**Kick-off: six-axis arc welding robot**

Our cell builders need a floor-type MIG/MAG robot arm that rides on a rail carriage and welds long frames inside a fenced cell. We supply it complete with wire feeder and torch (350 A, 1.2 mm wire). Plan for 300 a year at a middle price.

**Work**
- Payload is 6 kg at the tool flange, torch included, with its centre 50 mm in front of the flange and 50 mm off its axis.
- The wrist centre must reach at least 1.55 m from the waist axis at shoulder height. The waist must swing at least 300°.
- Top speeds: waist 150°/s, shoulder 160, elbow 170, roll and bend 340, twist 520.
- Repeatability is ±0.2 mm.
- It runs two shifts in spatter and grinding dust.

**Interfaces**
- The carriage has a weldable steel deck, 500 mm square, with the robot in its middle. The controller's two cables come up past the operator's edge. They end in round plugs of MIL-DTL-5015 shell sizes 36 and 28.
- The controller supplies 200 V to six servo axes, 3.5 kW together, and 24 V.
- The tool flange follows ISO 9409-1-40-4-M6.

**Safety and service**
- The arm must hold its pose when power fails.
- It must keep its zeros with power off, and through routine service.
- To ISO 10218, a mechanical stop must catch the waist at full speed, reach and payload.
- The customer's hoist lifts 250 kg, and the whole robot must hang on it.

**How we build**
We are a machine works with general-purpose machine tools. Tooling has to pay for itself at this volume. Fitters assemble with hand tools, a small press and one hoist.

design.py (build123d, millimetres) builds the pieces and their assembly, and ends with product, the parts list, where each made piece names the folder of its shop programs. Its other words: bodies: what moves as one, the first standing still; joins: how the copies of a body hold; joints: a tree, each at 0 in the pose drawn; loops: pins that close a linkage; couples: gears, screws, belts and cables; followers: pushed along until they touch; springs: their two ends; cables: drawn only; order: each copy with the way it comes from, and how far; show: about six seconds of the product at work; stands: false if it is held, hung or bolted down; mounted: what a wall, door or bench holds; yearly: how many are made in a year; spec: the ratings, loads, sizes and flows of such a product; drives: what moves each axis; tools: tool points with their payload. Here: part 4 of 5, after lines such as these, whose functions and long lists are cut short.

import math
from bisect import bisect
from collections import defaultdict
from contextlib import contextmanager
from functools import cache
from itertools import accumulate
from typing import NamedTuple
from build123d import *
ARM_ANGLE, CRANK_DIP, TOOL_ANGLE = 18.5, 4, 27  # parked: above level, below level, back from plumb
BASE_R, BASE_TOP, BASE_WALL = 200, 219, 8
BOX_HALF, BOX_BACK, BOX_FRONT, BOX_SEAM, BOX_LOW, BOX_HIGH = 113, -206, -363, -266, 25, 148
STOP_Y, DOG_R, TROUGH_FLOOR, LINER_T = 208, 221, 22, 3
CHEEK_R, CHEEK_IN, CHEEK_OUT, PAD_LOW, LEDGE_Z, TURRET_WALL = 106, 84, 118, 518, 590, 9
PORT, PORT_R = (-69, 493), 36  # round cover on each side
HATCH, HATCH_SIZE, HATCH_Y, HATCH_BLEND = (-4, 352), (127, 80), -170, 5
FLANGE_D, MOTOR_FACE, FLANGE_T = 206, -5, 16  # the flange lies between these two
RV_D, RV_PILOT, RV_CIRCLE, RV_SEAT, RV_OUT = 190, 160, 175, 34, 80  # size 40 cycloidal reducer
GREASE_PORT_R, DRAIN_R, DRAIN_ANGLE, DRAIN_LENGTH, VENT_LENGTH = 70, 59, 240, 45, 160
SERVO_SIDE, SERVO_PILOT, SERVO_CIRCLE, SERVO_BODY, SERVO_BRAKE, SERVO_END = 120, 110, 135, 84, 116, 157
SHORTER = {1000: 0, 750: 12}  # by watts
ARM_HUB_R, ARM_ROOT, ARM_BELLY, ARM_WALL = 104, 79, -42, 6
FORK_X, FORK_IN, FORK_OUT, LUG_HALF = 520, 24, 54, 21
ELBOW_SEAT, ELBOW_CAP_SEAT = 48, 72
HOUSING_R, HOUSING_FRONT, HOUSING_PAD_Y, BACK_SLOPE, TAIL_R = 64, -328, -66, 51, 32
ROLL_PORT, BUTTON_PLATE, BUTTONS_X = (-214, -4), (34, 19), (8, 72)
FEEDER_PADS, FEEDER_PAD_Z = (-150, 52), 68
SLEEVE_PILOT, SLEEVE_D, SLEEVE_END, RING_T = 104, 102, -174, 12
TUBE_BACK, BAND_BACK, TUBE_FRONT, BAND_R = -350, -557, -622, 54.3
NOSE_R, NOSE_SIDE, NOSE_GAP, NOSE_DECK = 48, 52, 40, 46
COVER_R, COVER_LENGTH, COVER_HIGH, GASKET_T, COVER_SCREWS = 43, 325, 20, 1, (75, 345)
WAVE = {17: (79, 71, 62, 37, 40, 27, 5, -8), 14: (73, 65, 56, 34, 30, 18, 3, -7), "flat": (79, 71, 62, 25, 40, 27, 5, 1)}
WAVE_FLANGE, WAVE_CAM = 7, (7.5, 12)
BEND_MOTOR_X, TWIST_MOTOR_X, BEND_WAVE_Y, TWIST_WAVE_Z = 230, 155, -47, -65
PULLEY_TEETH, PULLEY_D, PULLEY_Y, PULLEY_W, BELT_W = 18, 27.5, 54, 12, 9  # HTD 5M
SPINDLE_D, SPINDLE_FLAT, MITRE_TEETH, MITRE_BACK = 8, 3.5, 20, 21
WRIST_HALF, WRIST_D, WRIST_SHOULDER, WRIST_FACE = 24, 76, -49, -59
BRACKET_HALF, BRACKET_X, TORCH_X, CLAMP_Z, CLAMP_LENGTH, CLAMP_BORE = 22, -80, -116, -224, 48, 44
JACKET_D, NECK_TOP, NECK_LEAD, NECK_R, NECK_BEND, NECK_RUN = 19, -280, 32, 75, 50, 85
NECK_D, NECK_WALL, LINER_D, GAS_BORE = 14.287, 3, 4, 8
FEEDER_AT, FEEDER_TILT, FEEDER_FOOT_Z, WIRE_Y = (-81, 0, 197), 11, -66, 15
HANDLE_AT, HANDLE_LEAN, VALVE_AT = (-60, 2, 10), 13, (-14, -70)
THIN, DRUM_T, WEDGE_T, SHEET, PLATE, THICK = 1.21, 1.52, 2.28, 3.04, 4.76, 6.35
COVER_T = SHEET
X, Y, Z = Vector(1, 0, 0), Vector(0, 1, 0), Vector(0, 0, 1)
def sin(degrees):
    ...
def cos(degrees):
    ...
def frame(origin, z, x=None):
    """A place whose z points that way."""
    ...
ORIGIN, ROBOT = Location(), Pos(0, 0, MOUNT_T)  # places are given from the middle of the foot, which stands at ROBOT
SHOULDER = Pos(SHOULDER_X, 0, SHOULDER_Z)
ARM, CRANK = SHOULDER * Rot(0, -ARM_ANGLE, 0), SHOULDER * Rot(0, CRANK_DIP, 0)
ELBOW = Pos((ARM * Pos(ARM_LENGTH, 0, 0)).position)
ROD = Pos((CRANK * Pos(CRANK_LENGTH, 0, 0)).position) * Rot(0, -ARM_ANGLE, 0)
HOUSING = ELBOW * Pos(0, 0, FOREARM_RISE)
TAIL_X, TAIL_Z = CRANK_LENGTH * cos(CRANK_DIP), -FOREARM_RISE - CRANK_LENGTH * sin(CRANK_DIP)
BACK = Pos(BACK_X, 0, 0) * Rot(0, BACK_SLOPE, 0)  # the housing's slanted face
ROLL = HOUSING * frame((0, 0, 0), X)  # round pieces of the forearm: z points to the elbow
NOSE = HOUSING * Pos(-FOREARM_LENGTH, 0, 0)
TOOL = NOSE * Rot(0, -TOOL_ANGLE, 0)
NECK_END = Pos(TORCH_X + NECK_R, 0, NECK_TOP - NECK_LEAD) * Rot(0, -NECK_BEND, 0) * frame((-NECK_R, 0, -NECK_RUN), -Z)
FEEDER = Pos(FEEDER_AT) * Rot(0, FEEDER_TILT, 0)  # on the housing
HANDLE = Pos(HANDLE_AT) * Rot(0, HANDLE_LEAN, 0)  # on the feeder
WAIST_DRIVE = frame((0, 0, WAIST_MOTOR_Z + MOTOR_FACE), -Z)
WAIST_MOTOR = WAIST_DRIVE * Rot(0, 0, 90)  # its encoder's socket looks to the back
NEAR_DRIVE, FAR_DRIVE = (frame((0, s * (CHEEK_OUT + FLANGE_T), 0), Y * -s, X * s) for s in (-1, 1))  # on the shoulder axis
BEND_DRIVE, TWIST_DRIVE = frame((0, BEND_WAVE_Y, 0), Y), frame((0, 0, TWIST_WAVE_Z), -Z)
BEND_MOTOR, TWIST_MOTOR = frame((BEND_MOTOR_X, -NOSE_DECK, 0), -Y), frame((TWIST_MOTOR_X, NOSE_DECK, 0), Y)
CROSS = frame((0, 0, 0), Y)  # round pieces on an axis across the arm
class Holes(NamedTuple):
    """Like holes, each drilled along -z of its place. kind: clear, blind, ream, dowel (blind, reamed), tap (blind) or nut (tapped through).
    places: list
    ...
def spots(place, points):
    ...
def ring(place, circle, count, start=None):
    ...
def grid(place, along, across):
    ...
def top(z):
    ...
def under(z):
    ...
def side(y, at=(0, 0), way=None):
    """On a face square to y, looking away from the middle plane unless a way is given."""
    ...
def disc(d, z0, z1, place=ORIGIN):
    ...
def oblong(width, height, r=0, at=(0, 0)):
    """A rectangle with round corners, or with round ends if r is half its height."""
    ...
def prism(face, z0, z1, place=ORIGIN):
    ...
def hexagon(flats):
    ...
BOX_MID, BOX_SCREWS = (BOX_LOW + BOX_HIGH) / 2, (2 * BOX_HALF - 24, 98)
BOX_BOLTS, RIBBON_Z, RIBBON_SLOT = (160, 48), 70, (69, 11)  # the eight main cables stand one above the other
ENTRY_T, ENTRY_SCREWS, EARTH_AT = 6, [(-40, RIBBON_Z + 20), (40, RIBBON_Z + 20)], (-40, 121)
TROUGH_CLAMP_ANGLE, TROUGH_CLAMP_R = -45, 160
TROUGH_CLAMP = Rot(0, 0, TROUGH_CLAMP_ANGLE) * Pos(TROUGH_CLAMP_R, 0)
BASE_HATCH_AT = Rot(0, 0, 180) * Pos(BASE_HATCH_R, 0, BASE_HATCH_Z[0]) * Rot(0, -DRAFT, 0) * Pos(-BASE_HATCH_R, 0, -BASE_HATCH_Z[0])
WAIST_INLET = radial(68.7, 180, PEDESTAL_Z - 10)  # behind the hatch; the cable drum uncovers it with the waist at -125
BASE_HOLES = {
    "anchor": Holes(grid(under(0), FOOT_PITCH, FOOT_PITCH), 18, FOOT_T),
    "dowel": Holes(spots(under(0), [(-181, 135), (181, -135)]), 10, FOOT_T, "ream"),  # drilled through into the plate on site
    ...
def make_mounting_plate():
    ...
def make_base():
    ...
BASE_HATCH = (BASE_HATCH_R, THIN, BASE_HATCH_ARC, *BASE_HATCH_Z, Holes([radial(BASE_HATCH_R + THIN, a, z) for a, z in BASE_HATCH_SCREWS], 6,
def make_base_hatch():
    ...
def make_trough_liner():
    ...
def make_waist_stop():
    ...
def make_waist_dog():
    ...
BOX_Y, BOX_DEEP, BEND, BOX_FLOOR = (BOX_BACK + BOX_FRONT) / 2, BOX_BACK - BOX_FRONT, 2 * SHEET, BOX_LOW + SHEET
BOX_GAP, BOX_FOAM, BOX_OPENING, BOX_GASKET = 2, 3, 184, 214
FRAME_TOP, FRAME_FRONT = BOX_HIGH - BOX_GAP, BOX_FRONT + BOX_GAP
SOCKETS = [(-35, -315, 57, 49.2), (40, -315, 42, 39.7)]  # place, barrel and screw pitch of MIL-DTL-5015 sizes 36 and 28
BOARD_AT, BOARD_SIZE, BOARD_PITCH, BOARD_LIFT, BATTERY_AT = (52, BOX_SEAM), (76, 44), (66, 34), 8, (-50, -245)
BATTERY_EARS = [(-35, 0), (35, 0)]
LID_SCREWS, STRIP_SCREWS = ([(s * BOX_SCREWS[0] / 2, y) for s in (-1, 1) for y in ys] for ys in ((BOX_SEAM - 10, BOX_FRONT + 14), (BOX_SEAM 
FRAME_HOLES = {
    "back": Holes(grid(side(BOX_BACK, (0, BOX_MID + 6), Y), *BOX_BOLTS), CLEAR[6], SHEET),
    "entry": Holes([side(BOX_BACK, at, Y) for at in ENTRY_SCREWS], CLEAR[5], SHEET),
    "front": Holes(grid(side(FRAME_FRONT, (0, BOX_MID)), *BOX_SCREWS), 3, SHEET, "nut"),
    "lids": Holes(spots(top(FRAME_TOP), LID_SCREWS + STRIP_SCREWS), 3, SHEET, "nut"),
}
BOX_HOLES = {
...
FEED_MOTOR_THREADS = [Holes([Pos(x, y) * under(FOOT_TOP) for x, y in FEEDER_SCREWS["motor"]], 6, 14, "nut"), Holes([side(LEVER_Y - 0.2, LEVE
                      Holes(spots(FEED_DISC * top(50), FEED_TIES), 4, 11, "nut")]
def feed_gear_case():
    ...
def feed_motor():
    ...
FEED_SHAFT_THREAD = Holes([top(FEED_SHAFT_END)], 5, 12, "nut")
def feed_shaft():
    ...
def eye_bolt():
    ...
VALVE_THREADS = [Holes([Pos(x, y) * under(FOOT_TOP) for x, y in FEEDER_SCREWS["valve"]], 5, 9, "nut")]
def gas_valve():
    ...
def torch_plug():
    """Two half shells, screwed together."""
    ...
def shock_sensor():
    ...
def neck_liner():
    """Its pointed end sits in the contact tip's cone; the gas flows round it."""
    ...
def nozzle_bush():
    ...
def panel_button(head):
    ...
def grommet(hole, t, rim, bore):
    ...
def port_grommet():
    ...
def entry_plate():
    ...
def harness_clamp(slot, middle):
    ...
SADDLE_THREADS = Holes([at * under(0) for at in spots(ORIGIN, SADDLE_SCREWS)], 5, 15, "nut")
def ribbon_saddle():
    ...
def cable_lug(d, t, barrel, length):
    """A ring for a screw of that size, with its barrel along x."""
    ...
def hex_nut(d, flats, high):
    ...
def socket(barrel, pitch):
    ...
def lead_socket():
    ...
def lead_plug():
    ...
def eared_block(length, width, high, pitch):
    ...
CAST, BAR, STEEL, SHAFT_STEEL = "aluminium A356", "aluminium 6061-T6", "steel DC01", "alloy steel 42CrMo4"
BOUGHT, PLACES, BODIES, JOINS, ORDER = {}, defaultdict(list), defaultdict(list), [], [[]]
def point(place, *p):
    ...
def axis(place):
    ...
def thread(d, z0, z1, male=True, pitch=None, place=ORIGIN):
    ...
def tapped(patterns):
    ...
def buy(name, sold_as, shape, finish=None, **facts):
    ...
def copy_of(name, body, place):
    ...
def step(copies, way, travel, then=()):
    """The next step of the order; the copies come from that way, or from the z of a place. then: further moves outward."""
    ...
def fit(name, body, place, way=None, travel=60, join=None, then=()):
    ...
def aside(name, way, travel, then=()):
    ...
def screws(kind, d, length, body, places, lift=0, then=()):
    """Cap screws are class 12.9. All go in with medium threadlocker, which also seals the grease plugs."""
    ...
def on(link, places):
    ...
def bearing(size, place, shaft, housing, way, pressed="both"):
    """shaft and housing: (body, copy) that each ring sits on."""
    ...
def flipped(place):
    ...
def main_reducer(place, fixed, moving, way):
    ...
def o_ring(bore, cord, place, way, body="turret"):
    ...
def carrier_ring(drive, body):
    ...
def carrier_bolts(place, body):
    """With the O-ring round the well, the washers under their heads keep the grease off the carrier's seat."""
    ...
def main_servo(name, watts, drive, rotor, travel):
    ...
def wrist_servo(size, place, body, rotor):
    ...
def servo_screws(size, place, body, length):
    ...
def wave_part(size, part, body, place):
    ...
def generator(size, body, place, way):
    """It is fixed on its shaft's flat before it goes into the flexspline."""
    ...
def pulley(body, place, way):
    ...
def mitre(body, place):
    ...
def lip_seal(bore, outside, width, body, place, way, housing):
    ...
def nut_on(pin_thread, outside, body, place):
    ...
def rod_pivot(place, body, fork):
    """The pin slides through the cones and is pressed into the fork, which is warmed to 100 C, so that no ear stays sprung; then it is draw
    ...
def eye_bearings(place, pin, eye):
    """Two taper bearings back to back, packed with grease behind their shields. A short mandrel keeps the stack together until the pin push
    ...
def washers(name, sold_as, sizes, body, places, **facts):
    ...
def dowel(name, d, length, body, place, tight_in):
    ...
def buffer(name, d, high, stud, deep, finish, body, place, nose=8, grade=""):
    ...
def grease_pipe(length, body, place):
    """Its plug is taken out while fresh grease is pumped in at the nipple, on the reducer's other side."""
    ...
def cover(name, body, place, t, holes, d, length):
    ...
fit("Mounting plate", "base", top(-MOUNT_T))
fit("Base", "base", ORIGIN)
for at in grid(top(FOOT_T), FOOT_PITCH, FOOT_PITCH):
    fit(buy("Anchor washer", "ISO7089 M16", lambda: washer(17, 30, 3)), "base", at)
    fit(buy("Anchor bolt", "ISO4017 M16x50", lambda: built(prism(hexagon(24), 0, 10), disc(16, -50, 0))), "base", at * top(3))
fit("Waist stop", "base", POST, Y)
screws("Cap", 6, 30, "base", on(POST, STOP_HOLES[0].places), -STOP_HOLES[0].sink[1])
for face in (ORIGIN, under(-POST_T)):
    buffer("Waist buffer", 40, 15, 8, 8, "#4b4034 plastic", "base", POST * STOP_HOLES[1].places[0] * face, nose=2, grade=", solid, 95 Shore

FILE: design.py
nipple = buy("Grease nipple", "grease nipple DIN 71412 A M6", lambda: built(prism(hexagon(7), 0, 3), stepped(-6, [(6, 0), (4.5, 6), (6.5, 9)], edge=0.4)), "zinc steel", grams=3, threads=[thread(6, 0, -6)])
fit(nipple, "base", WAIST_INLET)
fit("Trough liner", "base", top(TROUGH_FLOOR), travel=220)
fit(buy("Trough clamp", "strain relief clamp for eight cables", lambda: harness_clamp(RIBBON_SLOT[0], RIBBON_Z - TROUGH_FLOOR - LINER_T), "black plastic", grams=25),
    "base", TROUGH_CLAMP * top(TROUGH_FLOOR + LINER_T), travel=220)
screws("Cap", 6, 20, "base", [TROUGH_CLAMP * top(TROUGH_FLOOR + LINER_T)], 8)
fit("Base hatch", "base", BASE_HATCH_AT, -X)
for at in BASE_HATCH[-1].places:
    screws("Button", 5, 10, "base", [BASE_HATCH_AT * at])
for at in BASE_HOLES["rim"].places:  # they close the threads for further stops
    screws("Button", 6, 8, "base", [at], 0.1)
with aside("connector box", -Y, 100):
    fit("Connector box", "base", ORIGIN)
    fit("Box frame", "base", ORIGIN, Z, 130, ("Connector box-1", "weld"))  # TIG, all round
    for (x, y, *sizes), name, poles, grams in zip(SOCKETS, ("Power socket", "Signal socket"),
                                                  ("36-9, 14 poles 23 A and 14 poles 13 A, 500 V, with an adhesive-lined shrink sleeve for each terminal", "28-21, 37 poles 13 A"), (160, 90)):
        fit(buy(name, f"keyed round socket with flange gasket, MIL-DTL-5015 {poles}", lambda sizes=sizes: socket(*sizes), "#4a4d44 paint", grams=grams), "base", Pos(x, y, BOX_LOW), -Z)
    screws("Button", 5, 10, "base", BOX_HOLES["earth"].places)
    screws("Cap", 3, 6, "base", BOX_HOLES["sockets"].places, 3)
    standoff = buy("Standoff", "hexagon standoff M3x8, male and female", lambda: built(prism(hexagon(5.5), 0, BOARD_LIFT), disc(3, -4, 0), less=[disc(3, 2, BOARD_LIFT)]), "brass",
                   grams=2, threads=[thread(3, 0, -4), thread(3, BOARD_LIFT, 2, False)])
    step([copy_of(standoff, "base", at) for at in grid(Pos(*BOARD_AT, BOX_FLOOR), *BOARD_PITCH)], Z, 20)
    fit("Battery board", "base", Pos(*BOARD_AT, BOX_FLOOR + BOARD_LIFT), Z, 30, then=[Y * -BOX_DEEP])
    screws("Cap", 3, 6, "base", grid(Pos(*BOARD_AT, BOX_FLOOR + BOARD_LIFT + 1.6), *BOARD_PITCH))
    fit(buy("Battery pack", "primary lithium battery pack 3.6 V, 3 x ER6 in a hard plastic case with ears, fused, with plug", lambda: eared_block(56, 48, 18, math.dist(*BATTERY_EARS)), "black plastic", grams=70),
        "base", Pos(*BATTERY_AT, BOX_FLOOR), Z, 30, then=[Y * -BOX_DEEP])
    screws("Cap", 3, 6, "base", spots(Pos(*BATTERY_AT, BOX_FLOOR + 3), BATTERY_EARS))
screws("Cap", 6, 12, "base", [flipped(at) for at in FRAME_HOLES["back"].places], SHEET, [Y * -BOX_DEEP])
fit(buy("Entry plate", "split cable entry plate with sealing insert and strain relief for eight cables", entry_plate, "black plastic", grams=80), "base", side(BOX_BACK - SHEET), Z, 22,
    then=[Y * -28, Z * 110])
screws("Cap", 5, 16, "base", BASE_HOLES["entry"].places, SHEET + ENTRY_T)
fit(buy("Earth lug", "serrated ring terminal M5, 4 mm2", lambda: cable_lug(5, 1, 5, 16), "zinc steel", grams=2), "base", BASE_HOLES["earth"].places[0] * Rot(0, 0, 180))
screws("Button", 5, 10, "base", BASE_HOLES["earth"].places, 1)
fit("Lid gasket", "base", top(FRAME_TOP))

cover("Box top strip", "base", top(BOX_HIGH), SHEET, spots(top(BOX_HIGH), STRIP_SCREWS), 3, 10)
screws("Button", 5, 10, "base", on(top(BOX_HIGH), STRIP_THREAD.places))
cover("Box lid", "base", top(BOX_HIGH), SHEET, spots(top(BOX_HIGH), LID_SCREWS), 3, 10)
fit("Front gasket", "base", side(FRAME_FRONT, (0, BOX_MID)))
cover("Box front", "base", side(BOX_FRONT, (0, BOX_MID)), BOX_GAP + SHEET, FRAME_HOLES["front"].places, 3, 10)

# ---------------------------------------------------------------- Axis 1
carrier_ring(WAIST_DRIVE, "base")
with aside("turret", Z, 220):
    fit("Turret", "turret", ORIGIN)
    with aside("waist flange", -Z, 40):
        fit("Motor flange", "turret", WAIST_MOTOR)
        screws("Set", 6, 8, "turret", [WAIST_MOTOR * MOTOR_FLANGE_HOLES[2].places[0]], -1)
    o_ring(RV_PILOT, 1.5, WAIST_DRIVE * top(FLANGE_T - 0.6), -Z)
    main_reducer(WAIST_DRIVE, "turret", "base", -Z)
    screws("Cap", 8, 55, "turret", ring(WAIST_DRIVE * top(RV_SEAT), RV_CIRCLE, 16))
    fit("Waist dog", "turret", TURRET_HOLES["dog"].places[0], join=("Turret-1", "press"))  # it meets a buffer half a degree past each end of the range
    with aside("cable drum", -Z, 110):
        fit("Cable drum", "turret", DRUM_AT)
        fit(buy("Ribbon saddle", "strain relief saddle for eight cables", ribbon_saddle, "black plastic", grams=20, threads=tapped([SADDLE_THREADS])), "turret", DRUM_AT * SADDLE_AT)
        screws("Button", 5, 10, "turret", on(DRUM_AT * SADDLE_AT, SADDLE_THREADS.places), DRUM_T + 0.1)
    for at in TURRET_HOLES["drum"].places:
        screws("Button", 5, 10, "turret", [at], DRUM_T)
    for at in TURRET_HOLES["clamps"].places:
        fit(buy("Harness clamp", "strain relief clamp for four cables", lambda: harness_clamp(42, 28), "black plastic", grams=15), "turret", at)
        screws("Cap", 6, 16, "turret", [at], 8)
carrier_bolts(WAIST_DRIVE, "base")
o_ring(SERVO_PILOT, 2, WAIST_DRIVE * top(MOTOR_FACE + 0.8), Z)
grease_pipe(VENT_LENGTH, "turret", WAIST_MOTOR * MOTOR_FLANGE_HOLES[2].places[1])
main_servo("Servo", 750, WAIST_MOTOR, "waist rotor", 500)
for at in TURRET_HOLES["buffer"].places:
    buffer("Buffer", 32, 24, 8, 10, "#4b4034 plastic", "turret", at)
for at in (TURRET_INDEX, *CHEEK_INDEXES):
    cover("Index plate", "turret", at, THIN, spots(at, INDEX_SCREWS), 3, 6)

# ---------------------------------------------------------------- Axes 2 and 3
# Crank and lower arm each run in their own reducer's main bearings, and don't touch. These bear 1,666 N m of tilt, and 3,332 for a moment:
# the rod's 11.3 kN asks 1,090, the waist's drive 930, and its stop 1,900.
SHOULDER_DRIVES = ((NEAR_DRIVE, ARM, "lower arm", "shoulder rotor", ("Shoulder servo", 1000)), (FAR_DRIVE, CRANK, "crank", "elbow rotor", ("Servo", 750)))
with aside("crank", Z, 300):
    fit("Crank", "crank", CRANK)
    grease_pipe(DRAIN_LENGTH, "crank", CRANK * CRANK_DRAIN[-1].places[0])
    eye_bearings(ROD, ("rod", "Rod pin-1"), ("crank", "Crank-1"))
with aside("lower arm", Z, 300):
    fit("Lower arm", "lower arm", ARM)
    grease_pipe(DRAIN_LENGTH, "lower arm", ARM * ARM_DRAIN[-1].places[0])
for drive, link, body, rotor, motor in SHOULDER_DRIVES:
    place = SHOULDER * drive
    carrier_ring(place, body)
    main_reducer(place, "turret", body, flipped(place))
    PLACES["Reducer carrier"][-1] = link * drive
    carrier_bolts(link * drive, body)
    o_ring(RV_PILOT, 1.5, place * top(FLANGE_T - 0.6), flipped(place))
    fit("Motor flange", "turret", place, flipped(place))
    screws("Cap", 8, 45, "turret", on(place, MOTOR_FLANGE_HOLES[0].places), -8.5)
    fit(nipple, "turret", place * MOTOR_FLANGE_HOLES[2].places[1])
    screws("Set", 6, 8, "turret", [place * MOTOR_FLANGE_HOLES[2].places[0]], -1)
    o_ring(SERVO_PILOT, 2, place * top(MOTOR_FACE + 0.8), flipped(place))
    main_servo(*motor, place, rotor, 80)

# ---------------------------------------------------------------- Elbow and rod
TAIL_PIVOT = HOUSING * Pos(TAIL_X, 0, TAIL_Z)
fit(buy("Arm grommet", "split rubber grommet for a 38 hole", lambda: grommet(HARNESS_HOLE, ARM_WALL, 44, 24), "black rubber", material="rubber EPDM"), "lower arm",
    ARM * ARM_HOLES["harness in"].places[0], travel=20, join=("Lower arm-1", "snap"))
# Folding, the elbow meets both buffers, by its housing and by the rod; opening, the housing meets the one under the belly.
buffer("Elbow buffer", 20, 25, 6, 8, "#b9b4a4 plastic", "lower arm", ARM * ARM_HOLES["buffer"].places[0])
buffer("Belly buffer", 32, 28, 8, 10, "black plastic", "lower arm", ARM * ARM_HOLES["belly buffer"].places[0])
fit("Elbow housing", "housing", HOUSING, Z, 150)
for way in (-Y, Y):
    out = ELBOW * side(0, way=way)
    fit("Elbow spacer", "housing", out)
    lip_seal(*ELBOW_SEAL, "lower arm", out * top(FORK_IN), way, "Lower arm-1")
    bearing("32006", out * top(ELBOW_SEAT - 17), ("housing", "Elbow pin-1"), ("lower arm", "Lower arm-1"), way, "outer")
fit("Elbow pin", "housing", ELBOW * CROSS, -Y, 130, ("Elbow housing-1", "press"))
nut_on(ELBOW_THREAD, 45, "housing", ELBOW * CROSS)
for way in (-Y, Y):
    fit("Elbow cap", "lower arm", ELBOW * side(0, way=way), join=("Lower arm-1", "press"))
with aside("rod", (0.5, 0, -0.866), 100):
    fit("Link rod", "rod", ROD)
    eye_bearings(TAIL_PIVOT, ("housing", "Rod pin-2"), ("rod", "Link rod-1"))
rod_pivot(ROD, "rod", "Link rod-1")
rod_pivot(TAIL_PIVOT, "housing", "Elbow housing-1")

# ---------------------------------------------------------------- Axis 4 and the forearm
ROLL_DRIVE, ROLL_MOTOR = ROLL * under(ROLL_WAVE_Z), ROLL * under(ROLL_WAVE_Z + ROLL_PLATE_T)
lead_grommet = buy("Lead grommet", "split rubber strain relief bush for a 30 x 2 flat cable", lambda: built(prism(lead_slot(0.125), -5, 0), less=[prism(oblong(30, 2), -5, 0)]),
                   "black rubber", material="rubber NBR")
with aside("roll cartridge", -X, 320):
    fit("Roll sleeve", "housing", ROLL)
    journal, bore = ("forearm", "Roll shaft-1"), ("housing", "Roll sleeve-1")
    bearing("6010", ROLL * top(ROLL_BEARINGS[0]), journal, bore, -X)
    lip_seal(60, 80, 8, "housing", ROLL * under(ROLL_BEARINGS[0] - 0.5), -X, "Roll sleeve-1")
    fit("Roll spacer", "forearm", ROLL, X, 150)  # a tube on it backs the inner ring while the shaft is pressed in
    with aside("roll shaft", -X, 170):
        fit("Roll shaft", "forearm", ROLL * Rot(0, 0, 180))
        fit(lead_grommet, "forearm", ROLL * Rot(0, 0, 180) * LEAD_WINDOW * top(ROLL_NECK_D / 2), join=("Roll shaft-1", "press"))
    bearing("6010", ROLL * top(ROLL_BEARINGS[1]), journal, bore, X, "outer")
    nut_on(ROLL_THREAD, 68, "forearm", ROLL)
    fit(buy("Lead socket", "keyed socket on the end of the flat cable, 24 poles 7.5 A 250 V", lead_socket, "white plastic", grams=10), "housing", ROLL * LEAD_WINDOW)
    screws("Button", 3, 6, "housing", on(ROLL, SLEEVE_SIDE_HOLES[0].places), LEAD_EAR_T)
    fit("Roll reducer ring", "housing", ROLL)
    screws("Cap", 4, 20, "housing", on(ROLL, ROLL_RING_HOLES[0].places))
    step([wave_part(17, "case", "housing", ROLL_DRIVE), wave_part(17, "flexspline", "forearm", ROLL_DRIVE)], X, 60)
    screws("Cap", 5, 16, "forearm", ring(ROLL * under(ROLL_SHAFT_END - 8), WAVE[17][5], 6))
    fit("Roll motor plate", "housing", ROLL * top(ROLL_WAVE_Z))
    screws("Cap", 3, 16, "housing", on(ROLL * top(ROLL_WAVE_Z), ROLL_PLATE_HOLES[0].places), -8.5)
    with aside("roll motor", X, 40):
        wrist_servo(60, ROLL_MOTOR, "housing", "roll rotor")
        generator(17, "roll rotor", ROLL_DRIVE, -X)
    servo_screws(60, ROLL_MOTOR, "housing", 16)
screws("Cap", 5, 16, "housing", on(ROLL, ROLL_SLEEVE_HOLES[0].places), -15.5)
screws("Button", 5, 10, "housing", on(HOUSING, HOUSING_HOLES["rating"].places))
fit("Forearm tube", "forearm", ROLL, -X)
washers("Washer M6", "ISO7089 M6", (6.4, 12, 1.6), "forearm", ring(ROLL * under(TUBE_SEAT), 60, 8))
screws("Cap", 6, 30, "forearm", ring(ROLL * under(TUBE_SEAT), 60, 8), 1.6)
cover("Index plate", "forearm", ROLL * TUBE_INDEX, THIN, on(ROLL, TUBE_HOLES[3].places), 3, 6)
fit("Nose", "forearm", NOSE, -X)
for at in NOSE_SCREWS:
    screws("Cap", 5, 22, "forearm", [ROLL * top(TUBE_FRONT) * at], NOSE_GRIP)
screws("Button", 4, 10, "forearm", on(NOSE, NOSE_HOLES["collar"].places), 0.1)
screws("Set", 5, 5, "forearm", on(NOSE, NOSE_HOLES["zero plug"].places), -0.5)
for half, way in ((90, Z), (270, -Z)):
    fit("Band cover", "forearm", ROLL * Rot(0, 0, half), way)
    for at in on(ROLL * Rot(0, 0, half), BAND[-1].places):
        screws("Button", 3, 6, "forearm", [at])

# ---------------------------------------------------------------- Axes 5 and 6
BEND_AT, TWIST_AT = NOSE * BEND_DRIVE, TOOL * TWIST_DRIVE
fit("Wrist body", "wrist", TOOL, TWIST_AT, 120)
screws("Set", 6, 8, "wrist", on(TOOL, WRIST_HOLES["grease"].places), -0.5)
step([wave_part("flat", "case", "forearm", BEND_AT), wave_part("flat", "flexspline", "wrist", TOOL * BEND_DRIVE)], -Y, 60)
screws("Cap", 5, 12, "wrist", ring(TOOL * CROSS * top(WRIST_FLOOR), WAVE["flat"][5], 6))
bearing("688", BEND_AT * top(WAVE_CAM[1] + 0.5), ("bend input", "Bend spindle-1"), ("wrist", "Wave flat flexspline-1"), -Y, "outer")
with aside("bend input", -Y, 40):  # a bearing on each side of the generator keeps the belt's pull off it
    fit("Bend input lid", "forearm", BEND_AT)
    bearing("698", BEND_AT * top(-5), ("bend input", "Bend spindle-1"), ("forearm", "Bend input lid-1"), Y)
    fit("Bend spindle", "bend input", BEND_AT)
    generator("flat", "bend input", BEND_AT, Y)
screws("Cap", 3, 16, "forearm", on(BEND_AT, BEND_LID_HOLES[0].places), -3)
with aside("twist input", TWIST_AT, 70):
    fit("Twist carrier", "wrist", TWIST_AT)
    journal, bore = ("twist input", "Twist spindle-1"), ("wrist", "Twist carrier-1")
    bearing("688", TWIST_AT * top(CARRIER_TOP), journal, bore, TOOL)
    with aside("twist spindle", TWIST_AT, 80):
        fit("Twist spindle", "twist input", TWIST_AT)
        bearing("688", TWIST_AT * top(CARRIER_LOW), journal, bore, TWIST_AT)
        generator(14, "twist input", TWIST_AT, TWIST_AT)
    mitre("twist input", flipped(TOOL))
step([wave_part(14, "case", "wrist", TWIST_AT), wave_part(14, "flexspline", "flange", TWIST_AT)], TWIST_AT, 60)
fit("Wrist cap", "wrist", TWIST_AT)
screws("Cap", 3, 35, "wrist", on(TWIST_AT, WRIST_CAP_HOLES[0].places), -9)
with aside("trunnion", Y, 70):
    fit("Trunnion", "wrist", TOOL * CROSS)
    journal, bore = ("cross shaft", "Cross spindle-1"), ("wrist", "Trunnion-1")
    bearing("688", TOOL * CROSS * top(MITRE_BACK), journal, bore, -Y)
    with aside("cross spindle", Y, 60):  # it takes one bearing on the bench; an anvil backs the other's inner ring as it goes in
        fit("Cross spindle", "cross shaft", TOOL * CROSS)
        bearing("688", TOOL * CROSS * top(TRUNNION_END - 5), journal, bore, Y)
    mitre("cross shaft", TOOL * CROSS)
screws("Cap", 3, 12, "wrist", ring(TOOL * CROSS * top(WRIST_HALF + 5), TRUNNION_CIRCLE, 6))
bearing("6908", TOOL * CROSS * top(TRUNNION_SEAT), ("wrist", "Trunnion-1"), ("forearm", "Nose-1"), Y)
fit(buy("Wrist plug block", "keyed connector block, 24 poles 7.5 A 250 V", lambda: eared_block(44, 20, 14, math.dist(*WRIST_BLOCK_EARS)), "white plastic", grams=20), "forearm", NOSE * WRIST_BLOCK)
screws("Cap", 3, 10, "forearm", on(NOSE, NOSE_HOLES["block"].places), 3)
for name, size, motor, slots, rotor, driven, link, centres in (("Bend", 60, BEND_MOTOR, BEND_SLOTS, "bend rotor", "bend input", NOSE, BEND_MOTOR_X),
                                                               ("Twist", 40, TWIST_MOTOR, TWIST_SLOTS, "twist rotor", "cross shaft", TOOL, TWIST_MOTOR_X)):
    place, way = NOSE * motor, motor.z_axis.direction
    pulley(driven, link * side(way.Y * PULLEY_Y), way)
    with aside(f"{name.lower()} motor", way, 120):
        fit(f"{name} motor plate", "forearm", place)
        wrist_servo(size, place, "forearm", rotor)
        servo_screws(size, place, "forearm", 10)
        pulley(rotor, place * under(PULLEY_Y + PULLEY_W - NOSE_DECK), way)
    loop = buy(f"{name} belt", f"toothed belt HTD {2 * centres + 5 * PULLEY_TEETH}-5M-{BELT_W}", lambda c=centres: belt(c), "black rubber", material="rubber CR", grams=20)
    ORDER[-1].append({"put": [copy_of(loop, "forearm", NOSE * side(way.Y * (PULLEY_Y + PULLEY_W / 2)))], "in_place": "wound"})
    screws("Cap", 4, 12, "forearm", grid(place, *slots), PLATE)
    outside = NOSE * side(way.Y * NOSE_SIDE)
    fit("Side gasket", "forearm", outside)
    washers("Washer M5", "ISO7089 M5", (5.3, 10, GASKET_T), "forearm", spots(outside, [(x, 0) for x in COVER_SCREWS]))
    fit("Side cover", "forearm", outside * top(GASKET_T))
    screws("Cap", 5, 14, "forearm", spots(outside, [(x, 0) for x in COVER_SCREWS]), GASKET_T + COVER_SEAT)
    screws("Cap", 3, 12, "forearm", spots(outside, SMALL_SCREWS), GASKET_T + TIP_SEAT)
with aside("tool flange", TWIST_AT, 60):  # dowels are pressed in on the bench, so that no blow reaches the wrist's bearings
    fit("Tool flange", "flange", TWIST_AT)
    dowel("Dowel", 6, 12, "flange", TWIST_AT * TOOL_FLANGE_HOLES[1].places[0] * top(-6), "Tool flange-1")
screws("Cap", 3, 10, "flange", on(TWIST_AT, TOOL_FLANGE_HOLES[2].places))

# ---------------------------------------------------------------- Torch
TORCH, TIP = TOOL * Pos(TORCH_X, 0, 0), TOOL * NECK_END
fit("Centring ring", "flange", TWIST_AT * top(FLANGE_FACE))
with aside("torch bracket", TWIST_AT, 60):
    fit("Torch bracket", "flange", TOOL)
    for at in on(TOOL, BRACKET_HOLES[3].places):
        dowel("Dowel", 6, 12, "flange", at * top(-6), "Torch bracket-1")
screws("Cap", 6, 20, "flange", on(TOOL, BRACKET_HOLES[0].places), -7)
fit("Torch clamp", "flange", TORCH * top(CLAMP_Z), TOOL * flipped(ALONG))
screws("Cap", 6, 20, "flange", on(TOOL, BRACKET_HOLES[2].places), -8, [Y * 80])
fit("Torch sleeve", "flange", TORCH * top(CLAMP_Z), TWIST_AT, join=("Torch clamp-1", "clamp"))
fit(buy("Shock sensor", "torch shock sensor with break contact 24 V, keyed neck socket and cable boot", shock_sensor, "#2b2c2e paint", grams=550,
        threads=[thread(STUB_D, SENSOR_END, STUB_END, pitch=STUB_PITCH)]), "flange", TORCH, TWIST_AT, 130, ("Torch sleeve-1", "clamp"))
screws("Cap", 5, 22, "flange", on(TORCH * top(CLAMP_Z), CLAMP_HOLES[1].places), -12)
with aside("torch neck", TWIST_AT, 30):
    with aside("brazed neck", Z, 0):  # both ends are silver brazed by flame
        fit("Torch holder", "flange", TORCH * top(STUB_END))
        fit("Union nut", "flange", TORCH * top(STUB_END), TWIST_AT)
        neck = fit("Torch neck", "flange", TORCH * top(NECK_TOP), TWIST_AT, join=("Torch holder-1", "solder"))
        fit("Tip holder", "flange", TIP, join=(neck, "solder"))
    # Jacket and boot stretch over the tip holder, and cover all live metal between sensor and nozzle; the boot rolls back to free the nut.
    jacket = buy("Neck jacket", "silicone coated glass fibre sleeve 14 x 2.5, 260 C", lambda: swan_neck(JACKET_D, NECK_D, STUB_END + HOLDER_END - NECK_TOP, -10), "#45423b plastic", material="silicone")
    ORDER[-1].append({"put": [copy_of(jacket, "flange", TORCH * top(NECK_TOP))], "along": neck})
    boot = buy("Neck boot", "silicone boot for a torch neck's union nut", lambda: built(stepped(-38, [(26, 32, -32), (32, 12)], [(JACKET_D, HOLDER_END), (18, -30), (28.8, 12)])),
               "#45423b plastic", material="silicone")
    ORDER[-1].append({"put": [copy_of(boot, "flange", TORCH * top(STUB_END))], "along": neck})
    JOINS.append(["Neck boot-1", "Union nut-1", "press"])
liner = buy("Neck liner", "coiled steel wire liner 1.6 x 4 for 1.2 wire", neck_liner, "steel", grams=25)
ORDER[-1].append({"put": [copy_of(liner, "flange", TORCH * top(NECK_TOP))], "in_place": "threaded"})
fit(buy("Nozzle bush", "ceramic nozzle insulator M12x1 to M18x1, 800 C", nozzle_bush, "#d8d2c4 plastic", material="ceramic", grams=12,
        threads=[thread(HOLDER_THREAD[0], *HOLDER_THREAD[2:], False, 1), thread(NOZZLE_THREAD[0], *NOZZLE_THREAD[2:], pitch=1)]), "flange", TIP)
fit(buy("Contact tip", "contact tip M6x28 for 1.2 wire", lambda: built(stepped(-8, [(6, 0), (8, 12), (8, 5, 20)], [(LINER_D, 1.4, -5.4), (1.4, 20)])), "copper", grams=10,
        threads=[thread(6, 0, -8)]), "flange", TIP * top(TIP_SEAT_Z))
fit("Gas nozzle", "flange", TIP, travel=80)

# ---------------------------------------------------------------- Covers and buttons
for s in (-1, 1):
    place = frame((PORT[0], s * CHEEK_OUT, PORT[1]), Y * s, X * -s)
    cover("Turret port cover", "turret", place, COVER_T, spots(place, PORT_SCREWS), 5, 10)
    fit(buy("Oval grommet", "oval rubber cable grommet for a 29 x 15 slot", port_grommet, "black rubber", material="rubber EPDM"), "turret", place, travel=10,
        join=(f"Turret port cover-{len(PLACES['Turret port cover'])}", "snap"))
cover("Turret hatch", "turret", side(HATCH_Y, HATCH), COVER_T, TURRET_HOLES["hatch"].places, 5, 10)
fit(buy("Lead plug", "keyed plug with side entry, 24 poles 7.5 A 250 V", lead_plug, "white plastic", grams=12), "housing", ROLL * LEAD_WINDOW)
cover("Roll port cover", "housing", HOUSING * side(HOUSING_PAD_Y, ROLL_PORT), COVER_T, on(HOUSING, HOUSING_HOLES["covers"].places[:2]), 4, 10)
with aside("buttons", -Y, 50):
    fit("Button plate", "housing", HOUSING * side(HOUSING_PAD_Y, BUTTON_PLATE))
    for x, name, sold_as, head, colour in ((BUTTONS_X[0], "Stop button", "emergency stop button 22 mm, two break contacts 24 V", [(30, 14), (36, 22), (36, 26, 26)], "#c0282e plastic"),
                                           (BUTTONS_X[1], "Inching button", "push button 22 mm, one make contact 24 V", [(35, 5), (28, 8)], "black plastic")):
        place = HOUSING * side(HOUSING_PAD_Y - COVER_T, (x, BUTTON_PLATE[1]))
        fit(buy(name, sold_as, lambda head=head: panel_button(head), colour, grams=35, threads=[thread(22, 0, -14, pitch=1)]), "housing", place)
        fit(buy("Button nut", "panel nut M22x1", lambda: locknut(22, 30, 5), "black plastic", grams=3, threads=[thread(22, 0, 5, False, 1)]), "housing", place * under(-COVER_T))
screws("Button", 4, 10, "housing", on(HOUSING, HOUSING_HOLES["covers"].places[2:]), COVER_T)
PLUG_BLOCK = BACK * Pos(PLUG_BLOCK_X, 0) * under(0)
with aside("back cover", HOUSING * BACK, 50):
    fit("Back cover", "housing", HOUSING * BACK)
    for at in spots(HOUSING * BACK * top(COVER_T), GLANDS):
        fit(buy("Grommet", "rubber grommet for an 18 hole", lambda: grommet(18, COVER_T, 24, 9), "black rubber", material="rubber EPDM"), "housing", at, join=("Back cover-1", "snap"))
    block_threads = [Holes(spots(under(0), PLUG_BLOCK_SCREWS), 3, 7, "nut")]
    fit(buy("Plug block", "keyed connector block, 4 poles 16 A and 44 poles 7.5 A, 250 V", lambda: built(prism(oblong(22, 56, 2), 0, 26), holes=block_threads), "white plastic", grams=60,
            threads=tapped(block_threads)), "housing", HOUSING * PLUG_BLOCK)
    screws("Button", 3, 8, "housing", on(HOUSING * PLUG_BLOCK, block_threads[0].places), COVER_T)
screws("Button", 4, 10, "housing", on(HOUSING, HOUSING_HOLES["back"].places), COVER_T)

# ---------------------------------------------------------------- Wire feeder
FEED = HOUSING * FEEDER
FEED_ROLL_AT = FEED * FEED_SHAFT * top(WIRE_Y)
BOLT_AT, COLLAR_AT = (FEED * HANDLE * top(s) for s in (BOLT_PIVOT, LEVER_NOSE[1]))


def wide_washers(body, places):
    washers("Wide washer", "wide washer ISO 7093 M5", (5.3, 15, 1.2), body, places, finish="zinc steel", material=STEEL)

with aside("wire feeder", Z, 60):
    fit("Feeder bracket", "housing", HOUSING)
    for x, y in INSULATORS:
        nut = copy_of(buy("Clinch nut", "CLINCH M5", lambda: built(stepped(-0.9, [(6.4, 0), (8.7, 2)], [(5, 2)]))), "housing", HOUSING * Pos(x, y, WEDGE_LOW + WEDGE_T))
        JOINS.append([*step([nut], Z, 3, [Y * -y, X * (60 - x)]), "Feeder bracket-1", "press"])
    post = HOUSING * WEDGE_HOLES[1].places[0]
    fit(buy("Nut M6", "ISO4032 M6", lambda: hex_nut(6, 10, 5.2)), "housing", post)
    screws("Cap", 6, 35, "housing", [post], 26)
    fit("Nut M6", "housing", post * under(-WEDGE_T), travel=20)
    fit(buy("Blanking plug", "rubber blanking grommet for a 26 hole", lambda: grommet(26, WEDGE_T, 35, 0), "black rubber", material="rubber EPDM"), "housing",
        FEED * side(-WEDGE_HALF, (WEDGE_ENDS[0] + WEDGE_PLUG[0], FEEDER_FOOT_Z - 2 * WEDGE_T - WEDGE_PLUG[1])), join=("Feeder bracket-1", "snap"))
    fit("Feeder foot", "housing", FEED * top(FEEDER_FOOT_Z))
    gear_motor = "wire feed gear motor, disc armature 24 V 80 W, 25:1"
    step([copy_of(buy("Feed gear case", gear_motor, feed_gear_case, "#8b8d80 paint", grams=1300, threads=tapped(FEED_MOTOR_THREADS)), "housing", FEED),
          copy_of(buy("Feed motor", gear_motor, feed_motor, "#5f665f paint", grams=1700), "housing", FEED),
          copy_of(buy("Feed shaft", gear_motor, feed_shaft, "steel", grams=120, threads=tapped([FEED_SHAFT_THREAD])), "feed roll", FEED * FEED_SHAFT)], FEED, 40)
    screws("Cap", 4, 55, "housing", spots(FEED * FEED_DISC * top(98), FEED_TIES))
    fit("Guide block", "housing", FEED, Y)
    screws("Cap", 6, 20, "housing", [FEED * Pos(x, y) * under(FEEDER_FOOT_Z - WEDGE_T) for x, y in FEEDER_SCREWS["motor"] + FEEDER_SCREWS["guide"]])
    fit(buy("Gas valve", "solenoid gas valve 24 V 5 W", gas_valve, "zinc steel", grams=220, threads=tapped(VALVE_THREADS)), "housing", FEED, -Y)
    screws("Cap", 5, 14, "housing", on(FEED, VALVE_THREADS[0].places), THICK)
    fit("Feed hub", "feed roll", FEED_ROLL_AT)
    wide_washers("feed roll", [FEED_ROLL_AT * top(HUB_ENDS[1])])
    screws("Cap", 5, 12, "feed roll", [FEED_ROLL_AT * top(HUB_ENDS[1])], 1.2)
    fit("Feed roll", "feed roll", FEED_ROLL_AT)
    screws("Cap", 3, 20, "feed roll", on(FEED_ROLL_AT, FEED_ROLL_HOLES[0].places))
    with aside("pressure lever", FEED, 20):
        fit("Pressure lever", "lever", FEED)
        fit(buy("Pressure roller", "stud track roller 30 x 9, M8, hardened", lambda: built(stepped(-12, [(8, 0), (14, 0.7), (30, 9.7), (14, 11)]), less=[prism(hexagon(5), 6, 11)]), "steel",
                grams=55, threads=[thread(8, 0, -12)]), "lever", FEED * LEVER_HOLES[1].places[0])
    fit(buy("Lever pivot", "shoulder screw ISO 7379 8x16 M6", lambda: built(stepped(-27, [(6, -16), (7.97, 0), (13, 5.5)]), less=[prism(hexagon(4), 2, 6)]), "blackened steel",
            grams=14, threads=[thread(6, -16, -27)]), "housing", FEED * LEVER_HOLES[0].places[0])
    with aside("pressure bolt", FEED * HANDLE * flipped(ALONG), 14, [Z * 60]):
        fit(buy("Swing bolt", "eye bolt DIN 444 A M6x80, class 8.8", eye_bolt, "zinc steel", material="steel C45", threads=[thread(BOLT_D, 48, BOLT_LENGTH)]), "bolt", BOLT_AT)
        fit("Thrust collar", "collar", COLLAR_AT, travel=80)
        fit("Pressure spring", "bolt", COLLAR_AT * top(COLLAR_T))
        fit("Pressure handle", "bolt", COLLAR_AT * top(COLLAR_T + SPRING_LENGTH - HANDLE_CUP))
    dowel("Bolt pin", BOLT_D, 30, "housing", FEED * GUIDE_HOLES[1].places[0] * top(-30.5), "Guide block-1")
    fit("Power clamp", "housing", FEED, Y)
    fit(buy("Torch plug", "torch cable plug 350 A with power pin and sleeved wire guide", torch_plug, "#2c4654 plastic", grams=300), "housing", FEED, FEED * flipped(ALONG), 110,
        ("Power clamp-1", "clamp"))
    fit(buy("Conduit nipple", "insulated wire conduit coupling M10 with inlet guide",
            lambda: built(stepped(-38, [(4, 8, -30), (8, -14), (10, 0), (18, 70)], [(2, 70)]), prism(hexagon(19), 0, 8) - disc(2, 0, 8)),
            "black plastic", grams=60, threads=[thread(10, 0, -14)]), "housing", FEED * GUIDE_HOLES[3].places[0])
    fit(buy("Welding lug", "tinned copper cable lug M8, 50 mm2, with sleeved barrel", lambda: cable_lug(8, 4, 14, 44), "zinc steel", grams=30), "housing", FEED * WELD_TERMINAL)
    screws("Cap", 8, 25, "housing", [FEED * WELD_TERMINAL], 4)
    fit("Terminal cover", "housing", FEED, Y)
    screws("Cap", 4, 30, "housing", on(FEED, GUIDE_HOLES[4].places), TERMINAL_T)
    deck = HOUSING * top(FEEDER_PAD_Z)
    step([copy_of("Insulator", "housing", at) for at in spots(deck * top(PLATE), INSULATORS)], -Z, 20)
    fit("Feeder plate", "housing", deck, -Z)
    below = [flipped(at) for at in spots(deck, INSULATORS)]
    step([copy_of("Insulating washer", "housing", at) for at in below], -Z, 20)
    wide_washers("housing", [at * top(3) for at in below])
    screws("Cap", 5, 25, "housing", below, 4.2)
screws("Cap", 6, 16, "housing", on(HOUSING, HOUSING_HOLES["feeder"].places), PLATE)


# ================================================================ Cables
def way(body, place, *points):
    return [(body, Vector(point(ROBOT * place, *p))) for p in points]


def cable(d, *runs, finish="black rubber"):
    """Each point's direction is midway between those of the leg before and the leg after."""
    stations = [s for run in runs for s in run]
    legs = [(b[1] - a[1]).normalized() for a, b in zip(stations, stations[1:])]
    return {"d": d, "finish": finish, "through": [[body, list(p), [round(v, 3) for v in (a + b).normalized()]] for (body, p), a, b in zip(stations, legs[:1] + legs, legs + legs[-1:])]}


MAIN_LEADS = [(9, 6), (9, 6), (9, 6), (10, 10)]  # power and signal: waist, shoulder, elbow, arm harness


def around(r, angles, z):
    return [(r * cos(a), r * sin(a), z) for a in angles]


def waist_loop(lane, signal):
    """The eight cables are bonded into a ribbon that runs along the trough's wall, turns at a radius of 35 and comes back on the turret's drum.
    The turn rolls from -30 to 101 degrees as the waist goes from end to end, so nothing slides or winds up"""
    sizes, k, (x, y, *_) = [d + 0.4 for pair in MAIN_LEADS for d in pair], 2 * lane + signal, SOCKETS[signal]
    x, z, end, out = x + 10 * (lane - 1.5), RIBBON_Z + (sum(sizes[:k]) - sum(sizes[k + 1:])) / 2, CLAMP_ANGLES[lane % 2], 13 + 20 * (lane // 2) + 10 * signal
    wall, drum, turn = BASE_R - BASE_WALL - 4, DRUM_R + DRUM_T + 5.5, 70
    return (way("base", ORIGIN, (x, y, BOX_LOW + 8), (x, y, BOX_LOW + 14), (x / 3, y + 40, z + 8), (0, BOX_BACK - 30, z), (0, BOX_BACK - SHEET, z), (0, BOX_BACK, z), (30, -172, z), (80, -160, z),
                *around(TROUGH_CLAMP_R + CLAMP_SLOT_X, (TROUGH_CLAMP_ANGLE - 4, TROUGH_CLAMP_ANGLE + 4), z), *around(wall, range(-20, turn + 1, 15), z),
                *around((wall + drum) / 2 + 4, [turn + 13], z))
            + way("turret", ORIGIN, *around(drum, range(turn, SADDLE_ANGLE - 11, -10), z), *around(drum + out / 2, [end / 2 - 8], z + 28))
            + way("turret", TURRET_HOLES["clamps"].places[lane % 2], *[(CLAMP_SLOT_X, up, out) for up in (-40, 0, 16)])
            + way("turret", ORIGIN, *around(DRUM_R + out, () if lane % 2 else range(-10, 71, 20), 254)))


def main_motor_leads():
    cables = []
    for signal in (0, 1):
        ends, o = [Vector(SERVO_SIGNAL) - Y * 6, SERVO_SIGNAL] if signal else [Vector(SERVO_POWER) - Z * 6, SERVO_POWER], 14 * signal
        plug = lambda drive, watts: way("turret", drive * top(MOTOR_FACE + SHORTER[watts]), *ends)
        waist = [(-45 + o, 112, 330), (-45 + o, 70, 385), *([(20, 40, 392), (80, 0, 372), (96, -8, 348), (76, -8, 330)] if signal else [(-10, 42, 384), (40, 24, 366)])]
        near = [(-30 - o, -112, 380), (-62 - o, -88, 470), (-63 - 0.9 * o, -116, 510), (-66 - o, -138, 512), (-90 - 1.4 * o, -192, 535),
                *([(-160, -268, 550)] if signal else [(-122, -262, 554), (-140, -285, 563)])]
        far = [(-10 + o, 112, 380), (-75 + o, 88, 470), (-75 + 0.9 * o, 116, 510), (-85 + o, 145, 500), (-160, 160, 400 - o), (-228, 145, 412 - o), (-276 - o, 140, 494),
               (-281 - o, 150, 568), (-268 - o, 200, 622), (-250 - o, 268, 590 - o), (-215, 270, 520) if signal else (-215, 292, 568)]
        for lane, (points, drive, watts) in enumerate(((waist, WAIST_MOTOR, 750), (near, SHOULDER * NEAR_DRIVE, 1000), (far, SHOULDER * FAR_DRIVE, 750))):
            cables.append(cable(MAIN_LEADS[lane][signal], waist_loop(lane, signal), way("turret", ORIGIN, *points), plug(drive, watts)))
    return cables


def arm_harness(signal):
    """Up the turret's leg; a loop of 450 between the cheeks, for the shoulder; bows in the lower arm that give 130 to the elbow; then to the plug block"""
    o, (x, z) = 10.4 * signal - 5.2, HARNESS_WINDOW
    return cable(MAIN_LEADS[3][signal], waist_loop(3, signal),
                 way("turret", ORIGIN, (o, -130, 300), (o - 5, -98, 420), (x + o, -90, z - 30), (x + o, -72, z), (x + 8 + o, -54, z - 30), (o, -54, 420), (-40, -54, 380 - o),
                     (-80 - o, -54, 420), (-60 - o, -54, 510)),
                 way("lower arm", ARM, *[(HARNESS_AT[0] + o, HARNESS_AT[1], up) for up in (-70, -40, -14)], (200, o - 20, 58), (290, o + 38, -18), (390, o - 32, 46), (460, o, -10), (FORK_X - 20, o, 0)),
                 way("housing", HOUSING, (-44, o, -100), (-44, o, -62), (0, o, -25), (70, o, -25)), way("housing", HOUSING * PLUG_BLOCK, (0, -o, 40), (0, -o, 26)))


def from_block(u, v):
    return way("housing", HOUSING * PLUG_BLOCK, (u, v, 26), (u, v, 36))


def cartridge_lead(s):
    """Twelve cores from the plug block to the roll cartridge's plug: motors and brakes in one lead, encoders in the other"""
    lane, z = -LEAD_FLAT - 5, 4.5 * s
    return cable(6.5, from_block(-7, 18 - 4 * s), way("housing", HOUSING, (75, 4 * s - 22, z - 8), (10, -31, z - 12), (-80, lane + 1, z)),
                 way("housing", ROLL, (lane, z, SLEEVE_END), (lane, z, LEAD_Z + LEAD_PLUG_AT[0] + LEAD_PLUG[0] / 2)))


def wrist_cable():
    """A flat cable 30 x 2 of 24 bonded cores, which leaves its socket along the sleeve's bore. There it is a clock spring, 700 long, with room for 2.9 to 4.1 turns;
    the roll uses 3 to 4. Past the shaft's grommet its cores are parted and sleeved, so that they bend any way"""
    turns, inner, outer = 3.5, ROLL_NECK_D / 2 + 3, LEAD_SOCKET_R
    steps = range(1, round(8 * turns))
    spiral = [p for k in steps for p in around(outer - (outer - inner) * k / steps.stop, [180 + 45 * k], LEAD_Z)]
    return cable(2, way("housing", ROLL, (-outer - 1.5, -LEAD_SLOT[1] / 2, LEAD_Z), *around(outer + 1.5, [200], LEAD_Z), *spiral[:14]),
                 way("forearm", ROLL, *spiral[14:], (inner - 3, 0, LEAD_Z), (inner - 9, 0, LEAD_Z), (-6, 0, LEAD_Z - 28), (0, 0, TUBE_BACK), (0, 0, TUBE_FRONT)),
                 way("forearm", NOSE, (350, 0, 0), (318, 30, 18), (300, NOSE_DECK + 7, 18)), way("forearm", NOSE * WRIST_BLOCK, (-18, -10, 7)))


def wrist_lead(k, size, motor, at):
    """A wrist motor's own lead, through the rear window to the plug block under the side cover"""
    o, y = 8 * k - 16, (motor * top(at)).position.Y
    reach = size / 2 if k % 2 == 0 else size * 0.325
    approach = [(315, 25, o), (290, min(y, 24), 0)] if size == 60 else [(320, 20, o), (300, y * 0.8, 30), (262, y * 0.9, 36), (205, y * 0.9, 36)]
    end = [(reach + 6, 0, at), (reach, 0, at)] if size == 60 else [(8, -reach - 8, at), (0, -reach, at)]
    return cable(5, way("forearm", NOSE * WRIST_BLOCK, (-o, -10, 7), (-o, -28, 7)), way("forearm", NOSE, *approach), way("forearm", NOSE * motor, *end))


def to_gland(k):
    return way("housing", HOUSING * BACK * Pos(*GLANDS[k]), (0, 0, 22), (0, 0, 2), (0, 0, -10), (-21, 0, -22))


def to_mast(beside):
    return way("housing", Pos(0.3 * beside, beside, 0), (568, 15, 1050), (627, 15, 973), (668, 15, 869), (690, 15, 761))


VALVE_COIL = FEED * Pos(*VALVE_AT, FOOT_TOP + 32)
TORCH_CABLE = [(-40, 45, 1160), (-118, 62, 1129), (-197, 78, 1074), (-292, 92, 1015), (-372, 100, 972), (-560, 104, 940), (-735, 80, 951), (-778, 45, 925), (-762, 12, 864)]
CABLES = [
    *main_motor_leads(), arm_harness(0), arm_harness(1),
    cable(4, way("base", Pos(*BATTERY_AT, BOX_FLOOR), (28, 14, 12), (45, 14, 14)), way("base", Pos(*BOARD_AT, BOX_FLOOR + BOARD_LIFT), (-44, 4, 28), (-28, 0, 16), (-28, 0, 1.6))),
    cable(6, way("base", Pos(*BOARD_AT, BOX_FLOOR + BOARD_LIFT), (0, -14, 1.6), (0, -14, 12), (-6, -32, 32)), way("base", Pos(*SOCKETS[1][:2], BOX_LOW), (0, 12, 20), (0, 12, 8))),
    *[cable(5, from_block(-7, -6 - 8 * k), way("housing", HOUSING, (30, 22 + 8 * k, -5)), way("housing", ROLL_MOTOR, *end))
      for k, end in enumerate((((0, 0, -115), (0, 0, -100)), ((25, 0, -105), (25, 0, -78))))],
    cartridge_lead(-1), cartridge_lead(1), wrist_cable(),
    wrist_lead(0, 60, BEND_MOTOR, -62), wrist_lead(1, 60, BEND_MOTOR, -80.5), wrist_lead(2, 40, TWIST_MOTOR, -58), wrist_lead(3, 40, TWIST_MOTOR, -75),
    *[cable(4, from_block(7, 18 - 5 * k), way("housing", HOUSING, (x + 25, -8, 8), (x, -30, BUTTON_PLATE[1]), (x, HOUSING_PAD_Y - COVER_T + 30, BUTTON_PLATE[1]))) for k, x in enumerate(BUTTONS_X)],
    cable(4, way("base", Pos(*SOCKETS[0][:2], BOX_LOW), (0, 12, 8), (0, 12, 22), (-20, 40, 85)), way("base", BASE_HOLES["earth"].places[0], (-34, 0, 18), (-16, 0, 2.5)), finish="green plastic"),
    # The feed motor's lead; that of valve and shock sensor, with its branch to the torch plug
    cable(9, way("housing", FEED * FEED_DISC, (-23, 0, 101), (-24, -4, 110), (-42, -60, 112)), way("housing", HOUSING, (20, -78, 108), (112, -62, 70), (200, -42, 16)), to_gland(0)),
    cable(9, way("housing", VALVE_COIL, (16, 0, 0), (34, -4, -8)), way("housing", HOUSING, (-5, -88, 118), (103, -80, 60), (205, -62, 4), (220, -12, 6)), to_gland(1)),
    cable(5, way("housing", VALVE_COIL, (-16, 0, 0), (-30, 4, 4)), way("housing", FEED, (-95, -34, 22), (-136, WIRE_Y - 18, 0))),
    # Gas from the valve to the torch plug; the torch cable, with the shock sensor's pair
    cable(8, way("housing", FEED * Pos(*VALVE_AT, FOOT_TOP + 14.5), (-34, 0, 0), (-42, 0, 0)), way("housing", FEED, (-82, -45, -10), (-105, -22, 14), (-128, WIRE_Y - 18, 10))),
    cable(24, way("housing", FEED, (-243, WIRE_Y, 0), (-270, WIRE_Y, 0)), way("housing", ORIGIN, *TORCH_CABLE[:5]), way("forearm", ORIGIN, *TORCH_CABLE[5:6]),
          way("flange", ORIGIN, *TORCH_CABLE[7:]), way("flange", TORCH, (0, 0, SENSOR_TOP + 65), (0, 0, SENSOR_TOP + 45))),
    cable(5, way("flange", TORCH, (-36, 0, CLAMP_Z - 12), (-44, 0, CLAMP_Z - 8), (-50, 0, CLAMP_Z + 25), (-30, 0, SENSOR_TOP), (-12, 0, SENSOR_TOP + 42)), finish="grey plastic"),
    # Wire conduit, welding cable and gas hose, tied together; they are drawn as far as the robot carries them
    cable(16, way("housing", FEED, (GUIDE_ENDS[1] + 70, WIRE_Y, 0), (200, WIRE_Y, 0)), to_mast(0)),
    cable(14, way("housing", FEED * WELD_TERMINAL, (44, 0, 7), (70, 0, 8)), way("housing", FEED, (20, GUIDE_FAR + 10, -50), (200, WIRE_Y + 16, -3)), to_mast(16)),
    cable(9, way("housing", FEED * Pos(*VALVE_AT, FOOT_TOP + 14.5), (34, 0, 0), (52, 0, -4)), way("housing", FEED, (100, -62, -68), (160, -42, -58), (215, WIRE_Y - 14, -18)), to_mast(-14)),
]


# ================================================================ The product
def hinge(name, fixed, moving, place, span=None, **more):
    return {"name": name, "type": "hinge", "on": fixed, "moves": moving, "at": point(ROBOT * place), "axis": axis(place), **({"range": span} if span else {}), **more}


def geared(rotor, joint, ratio, fast, slow):
    return {"follows": rotor, "drive": joint, "ratio": ratio, "between": [fast, slow], "unit": True}


def driven(joint, motor, n, rated, peak, speed, **more):
    return {"joint": joint, "by": [f"{motor} frame-{n}", f"{motor} rotor-{n}"], "rated": rated, "peak": peak, "speed": speed, "brake": True, **more}


def copies(name, piece=None):
    piece = piece or BOUGHT[name]()
    return [ROBOT * place * piece for place in PLACES[name]]


LIFT, UPRIGHT_ARM, FOLDED, BENT = side(0, way=-Y), 90 - ARM_ANGLE, ARM_ANGLE + CRANK_DIP, 90 + TOOL_ANGLE
BOLT_OPEN = 82.5

if __name__ == "__main__":
    assembly = Compound(children=[
        *copies("Mounting plate", make_mounting_plate()),  # Mounting plate
        *copies("Base", make_base()),  # Base
        *copies("Waist stop", make_waist_stop()),  # Waist stop
        *copies("Trough liner", make_trough_liner()),  # Trough liner
        *copies("Base hatch", make_base_hatch()),  # Base hatch
        *copies("Connector box", make_connector_box()),  # Connector box
        *copies("Box frame", make_box_frame()),  # Box frame
        *copies("Lid gasket", make_lid_gasket()),  # Lid gasket
        *copies("Front gasket", make_front_gasket()),  # Front gasket
        *copies("Battery board", make_battery_board()),  # Battery board
        *copies("Box top strip", make_box_top_strip()),  # Box top strip
        *copies("Box lid", make_box_lid()),  # Box lid
        *copies("Box front", make_box_front()),  # Box front
        *copies("Turret", make_turret()),  # Turret
        *copies("Motor flange", make_motor_flange()),  # Motor flange
        *copies("Waist dog", make_waist_dog()),  # Waist dog
        *copies("Cable drum", make_cable_drum()),  # Cable drum
        *copies("Index plate", make_index_plate()),  # Index plate
        *copies("Lower arm", make_lower_arm()),  # Lower arm
        *copies("Crank", make_crank()),  # Crank
        *copies("Elbow housing", make_elbow_housing()),  # Elbow housing

        *copies("Elbow spacer", make_elbow_spacer()),  # Elbow spacer
        *copies("Elbow pin", make_elbow_pin()),  # Elbow pin
        *copies("Elbow cap", make_elbow_cap()),  # Elbow cap
        *copies("Link rod", make_link_rod()),  # Link rod
        *copies("Rod spacer", make_rod_spacer()),  # Rod spacer
        *copies("Rod pin", make_rod_pin()),  # Rod pin
        *copies("Rod cap", make_rod_cap()),  # Rod cap
        *copies("Roll sleeve", make_roll_sleeve()),  # Roll sleeve
        *copies("Roll spacer", make_roll_spacer()),  # Roll spacer
        *copies("Roll shaft", make_roll_shaft()),  # Roll shaft
        *copies("Roll reducer ring", make_roll_reducer_ring()),  # Roll reducer ring
        *copies("Roll motor plate", make_roll_motor_plate()),  # Roll motor plate
        *copies("Forearm tube", make_forearm_tube()),  # Forearm tube
        *copies("Nose", make_nose()),  # Nose
        *copies("Band cover", make_band_cover()),  # Band cover
        *copies("Wrist body", make_wrist_body()),  # Wrist body
        *copies("Bend input lid", make_bend_input_lid()),  # Bend input lid
        *copies("Bend spindle", make_bend_spindle()),  # Bend spindle
        *copies("Twist carrier", make_twist_carrier()),  # Twist carrier
        *copies("Twist spindle", make_twist_spindle()),  # Twist spindle
        *copies("Wrist cap", make_wrist_cap()),  # Wrist cap
        *copies("Trunnion", make_trunnion()),  # Trunnion
        *copies("Cross spindle", make_cross_spindle()),  # Cross spindle
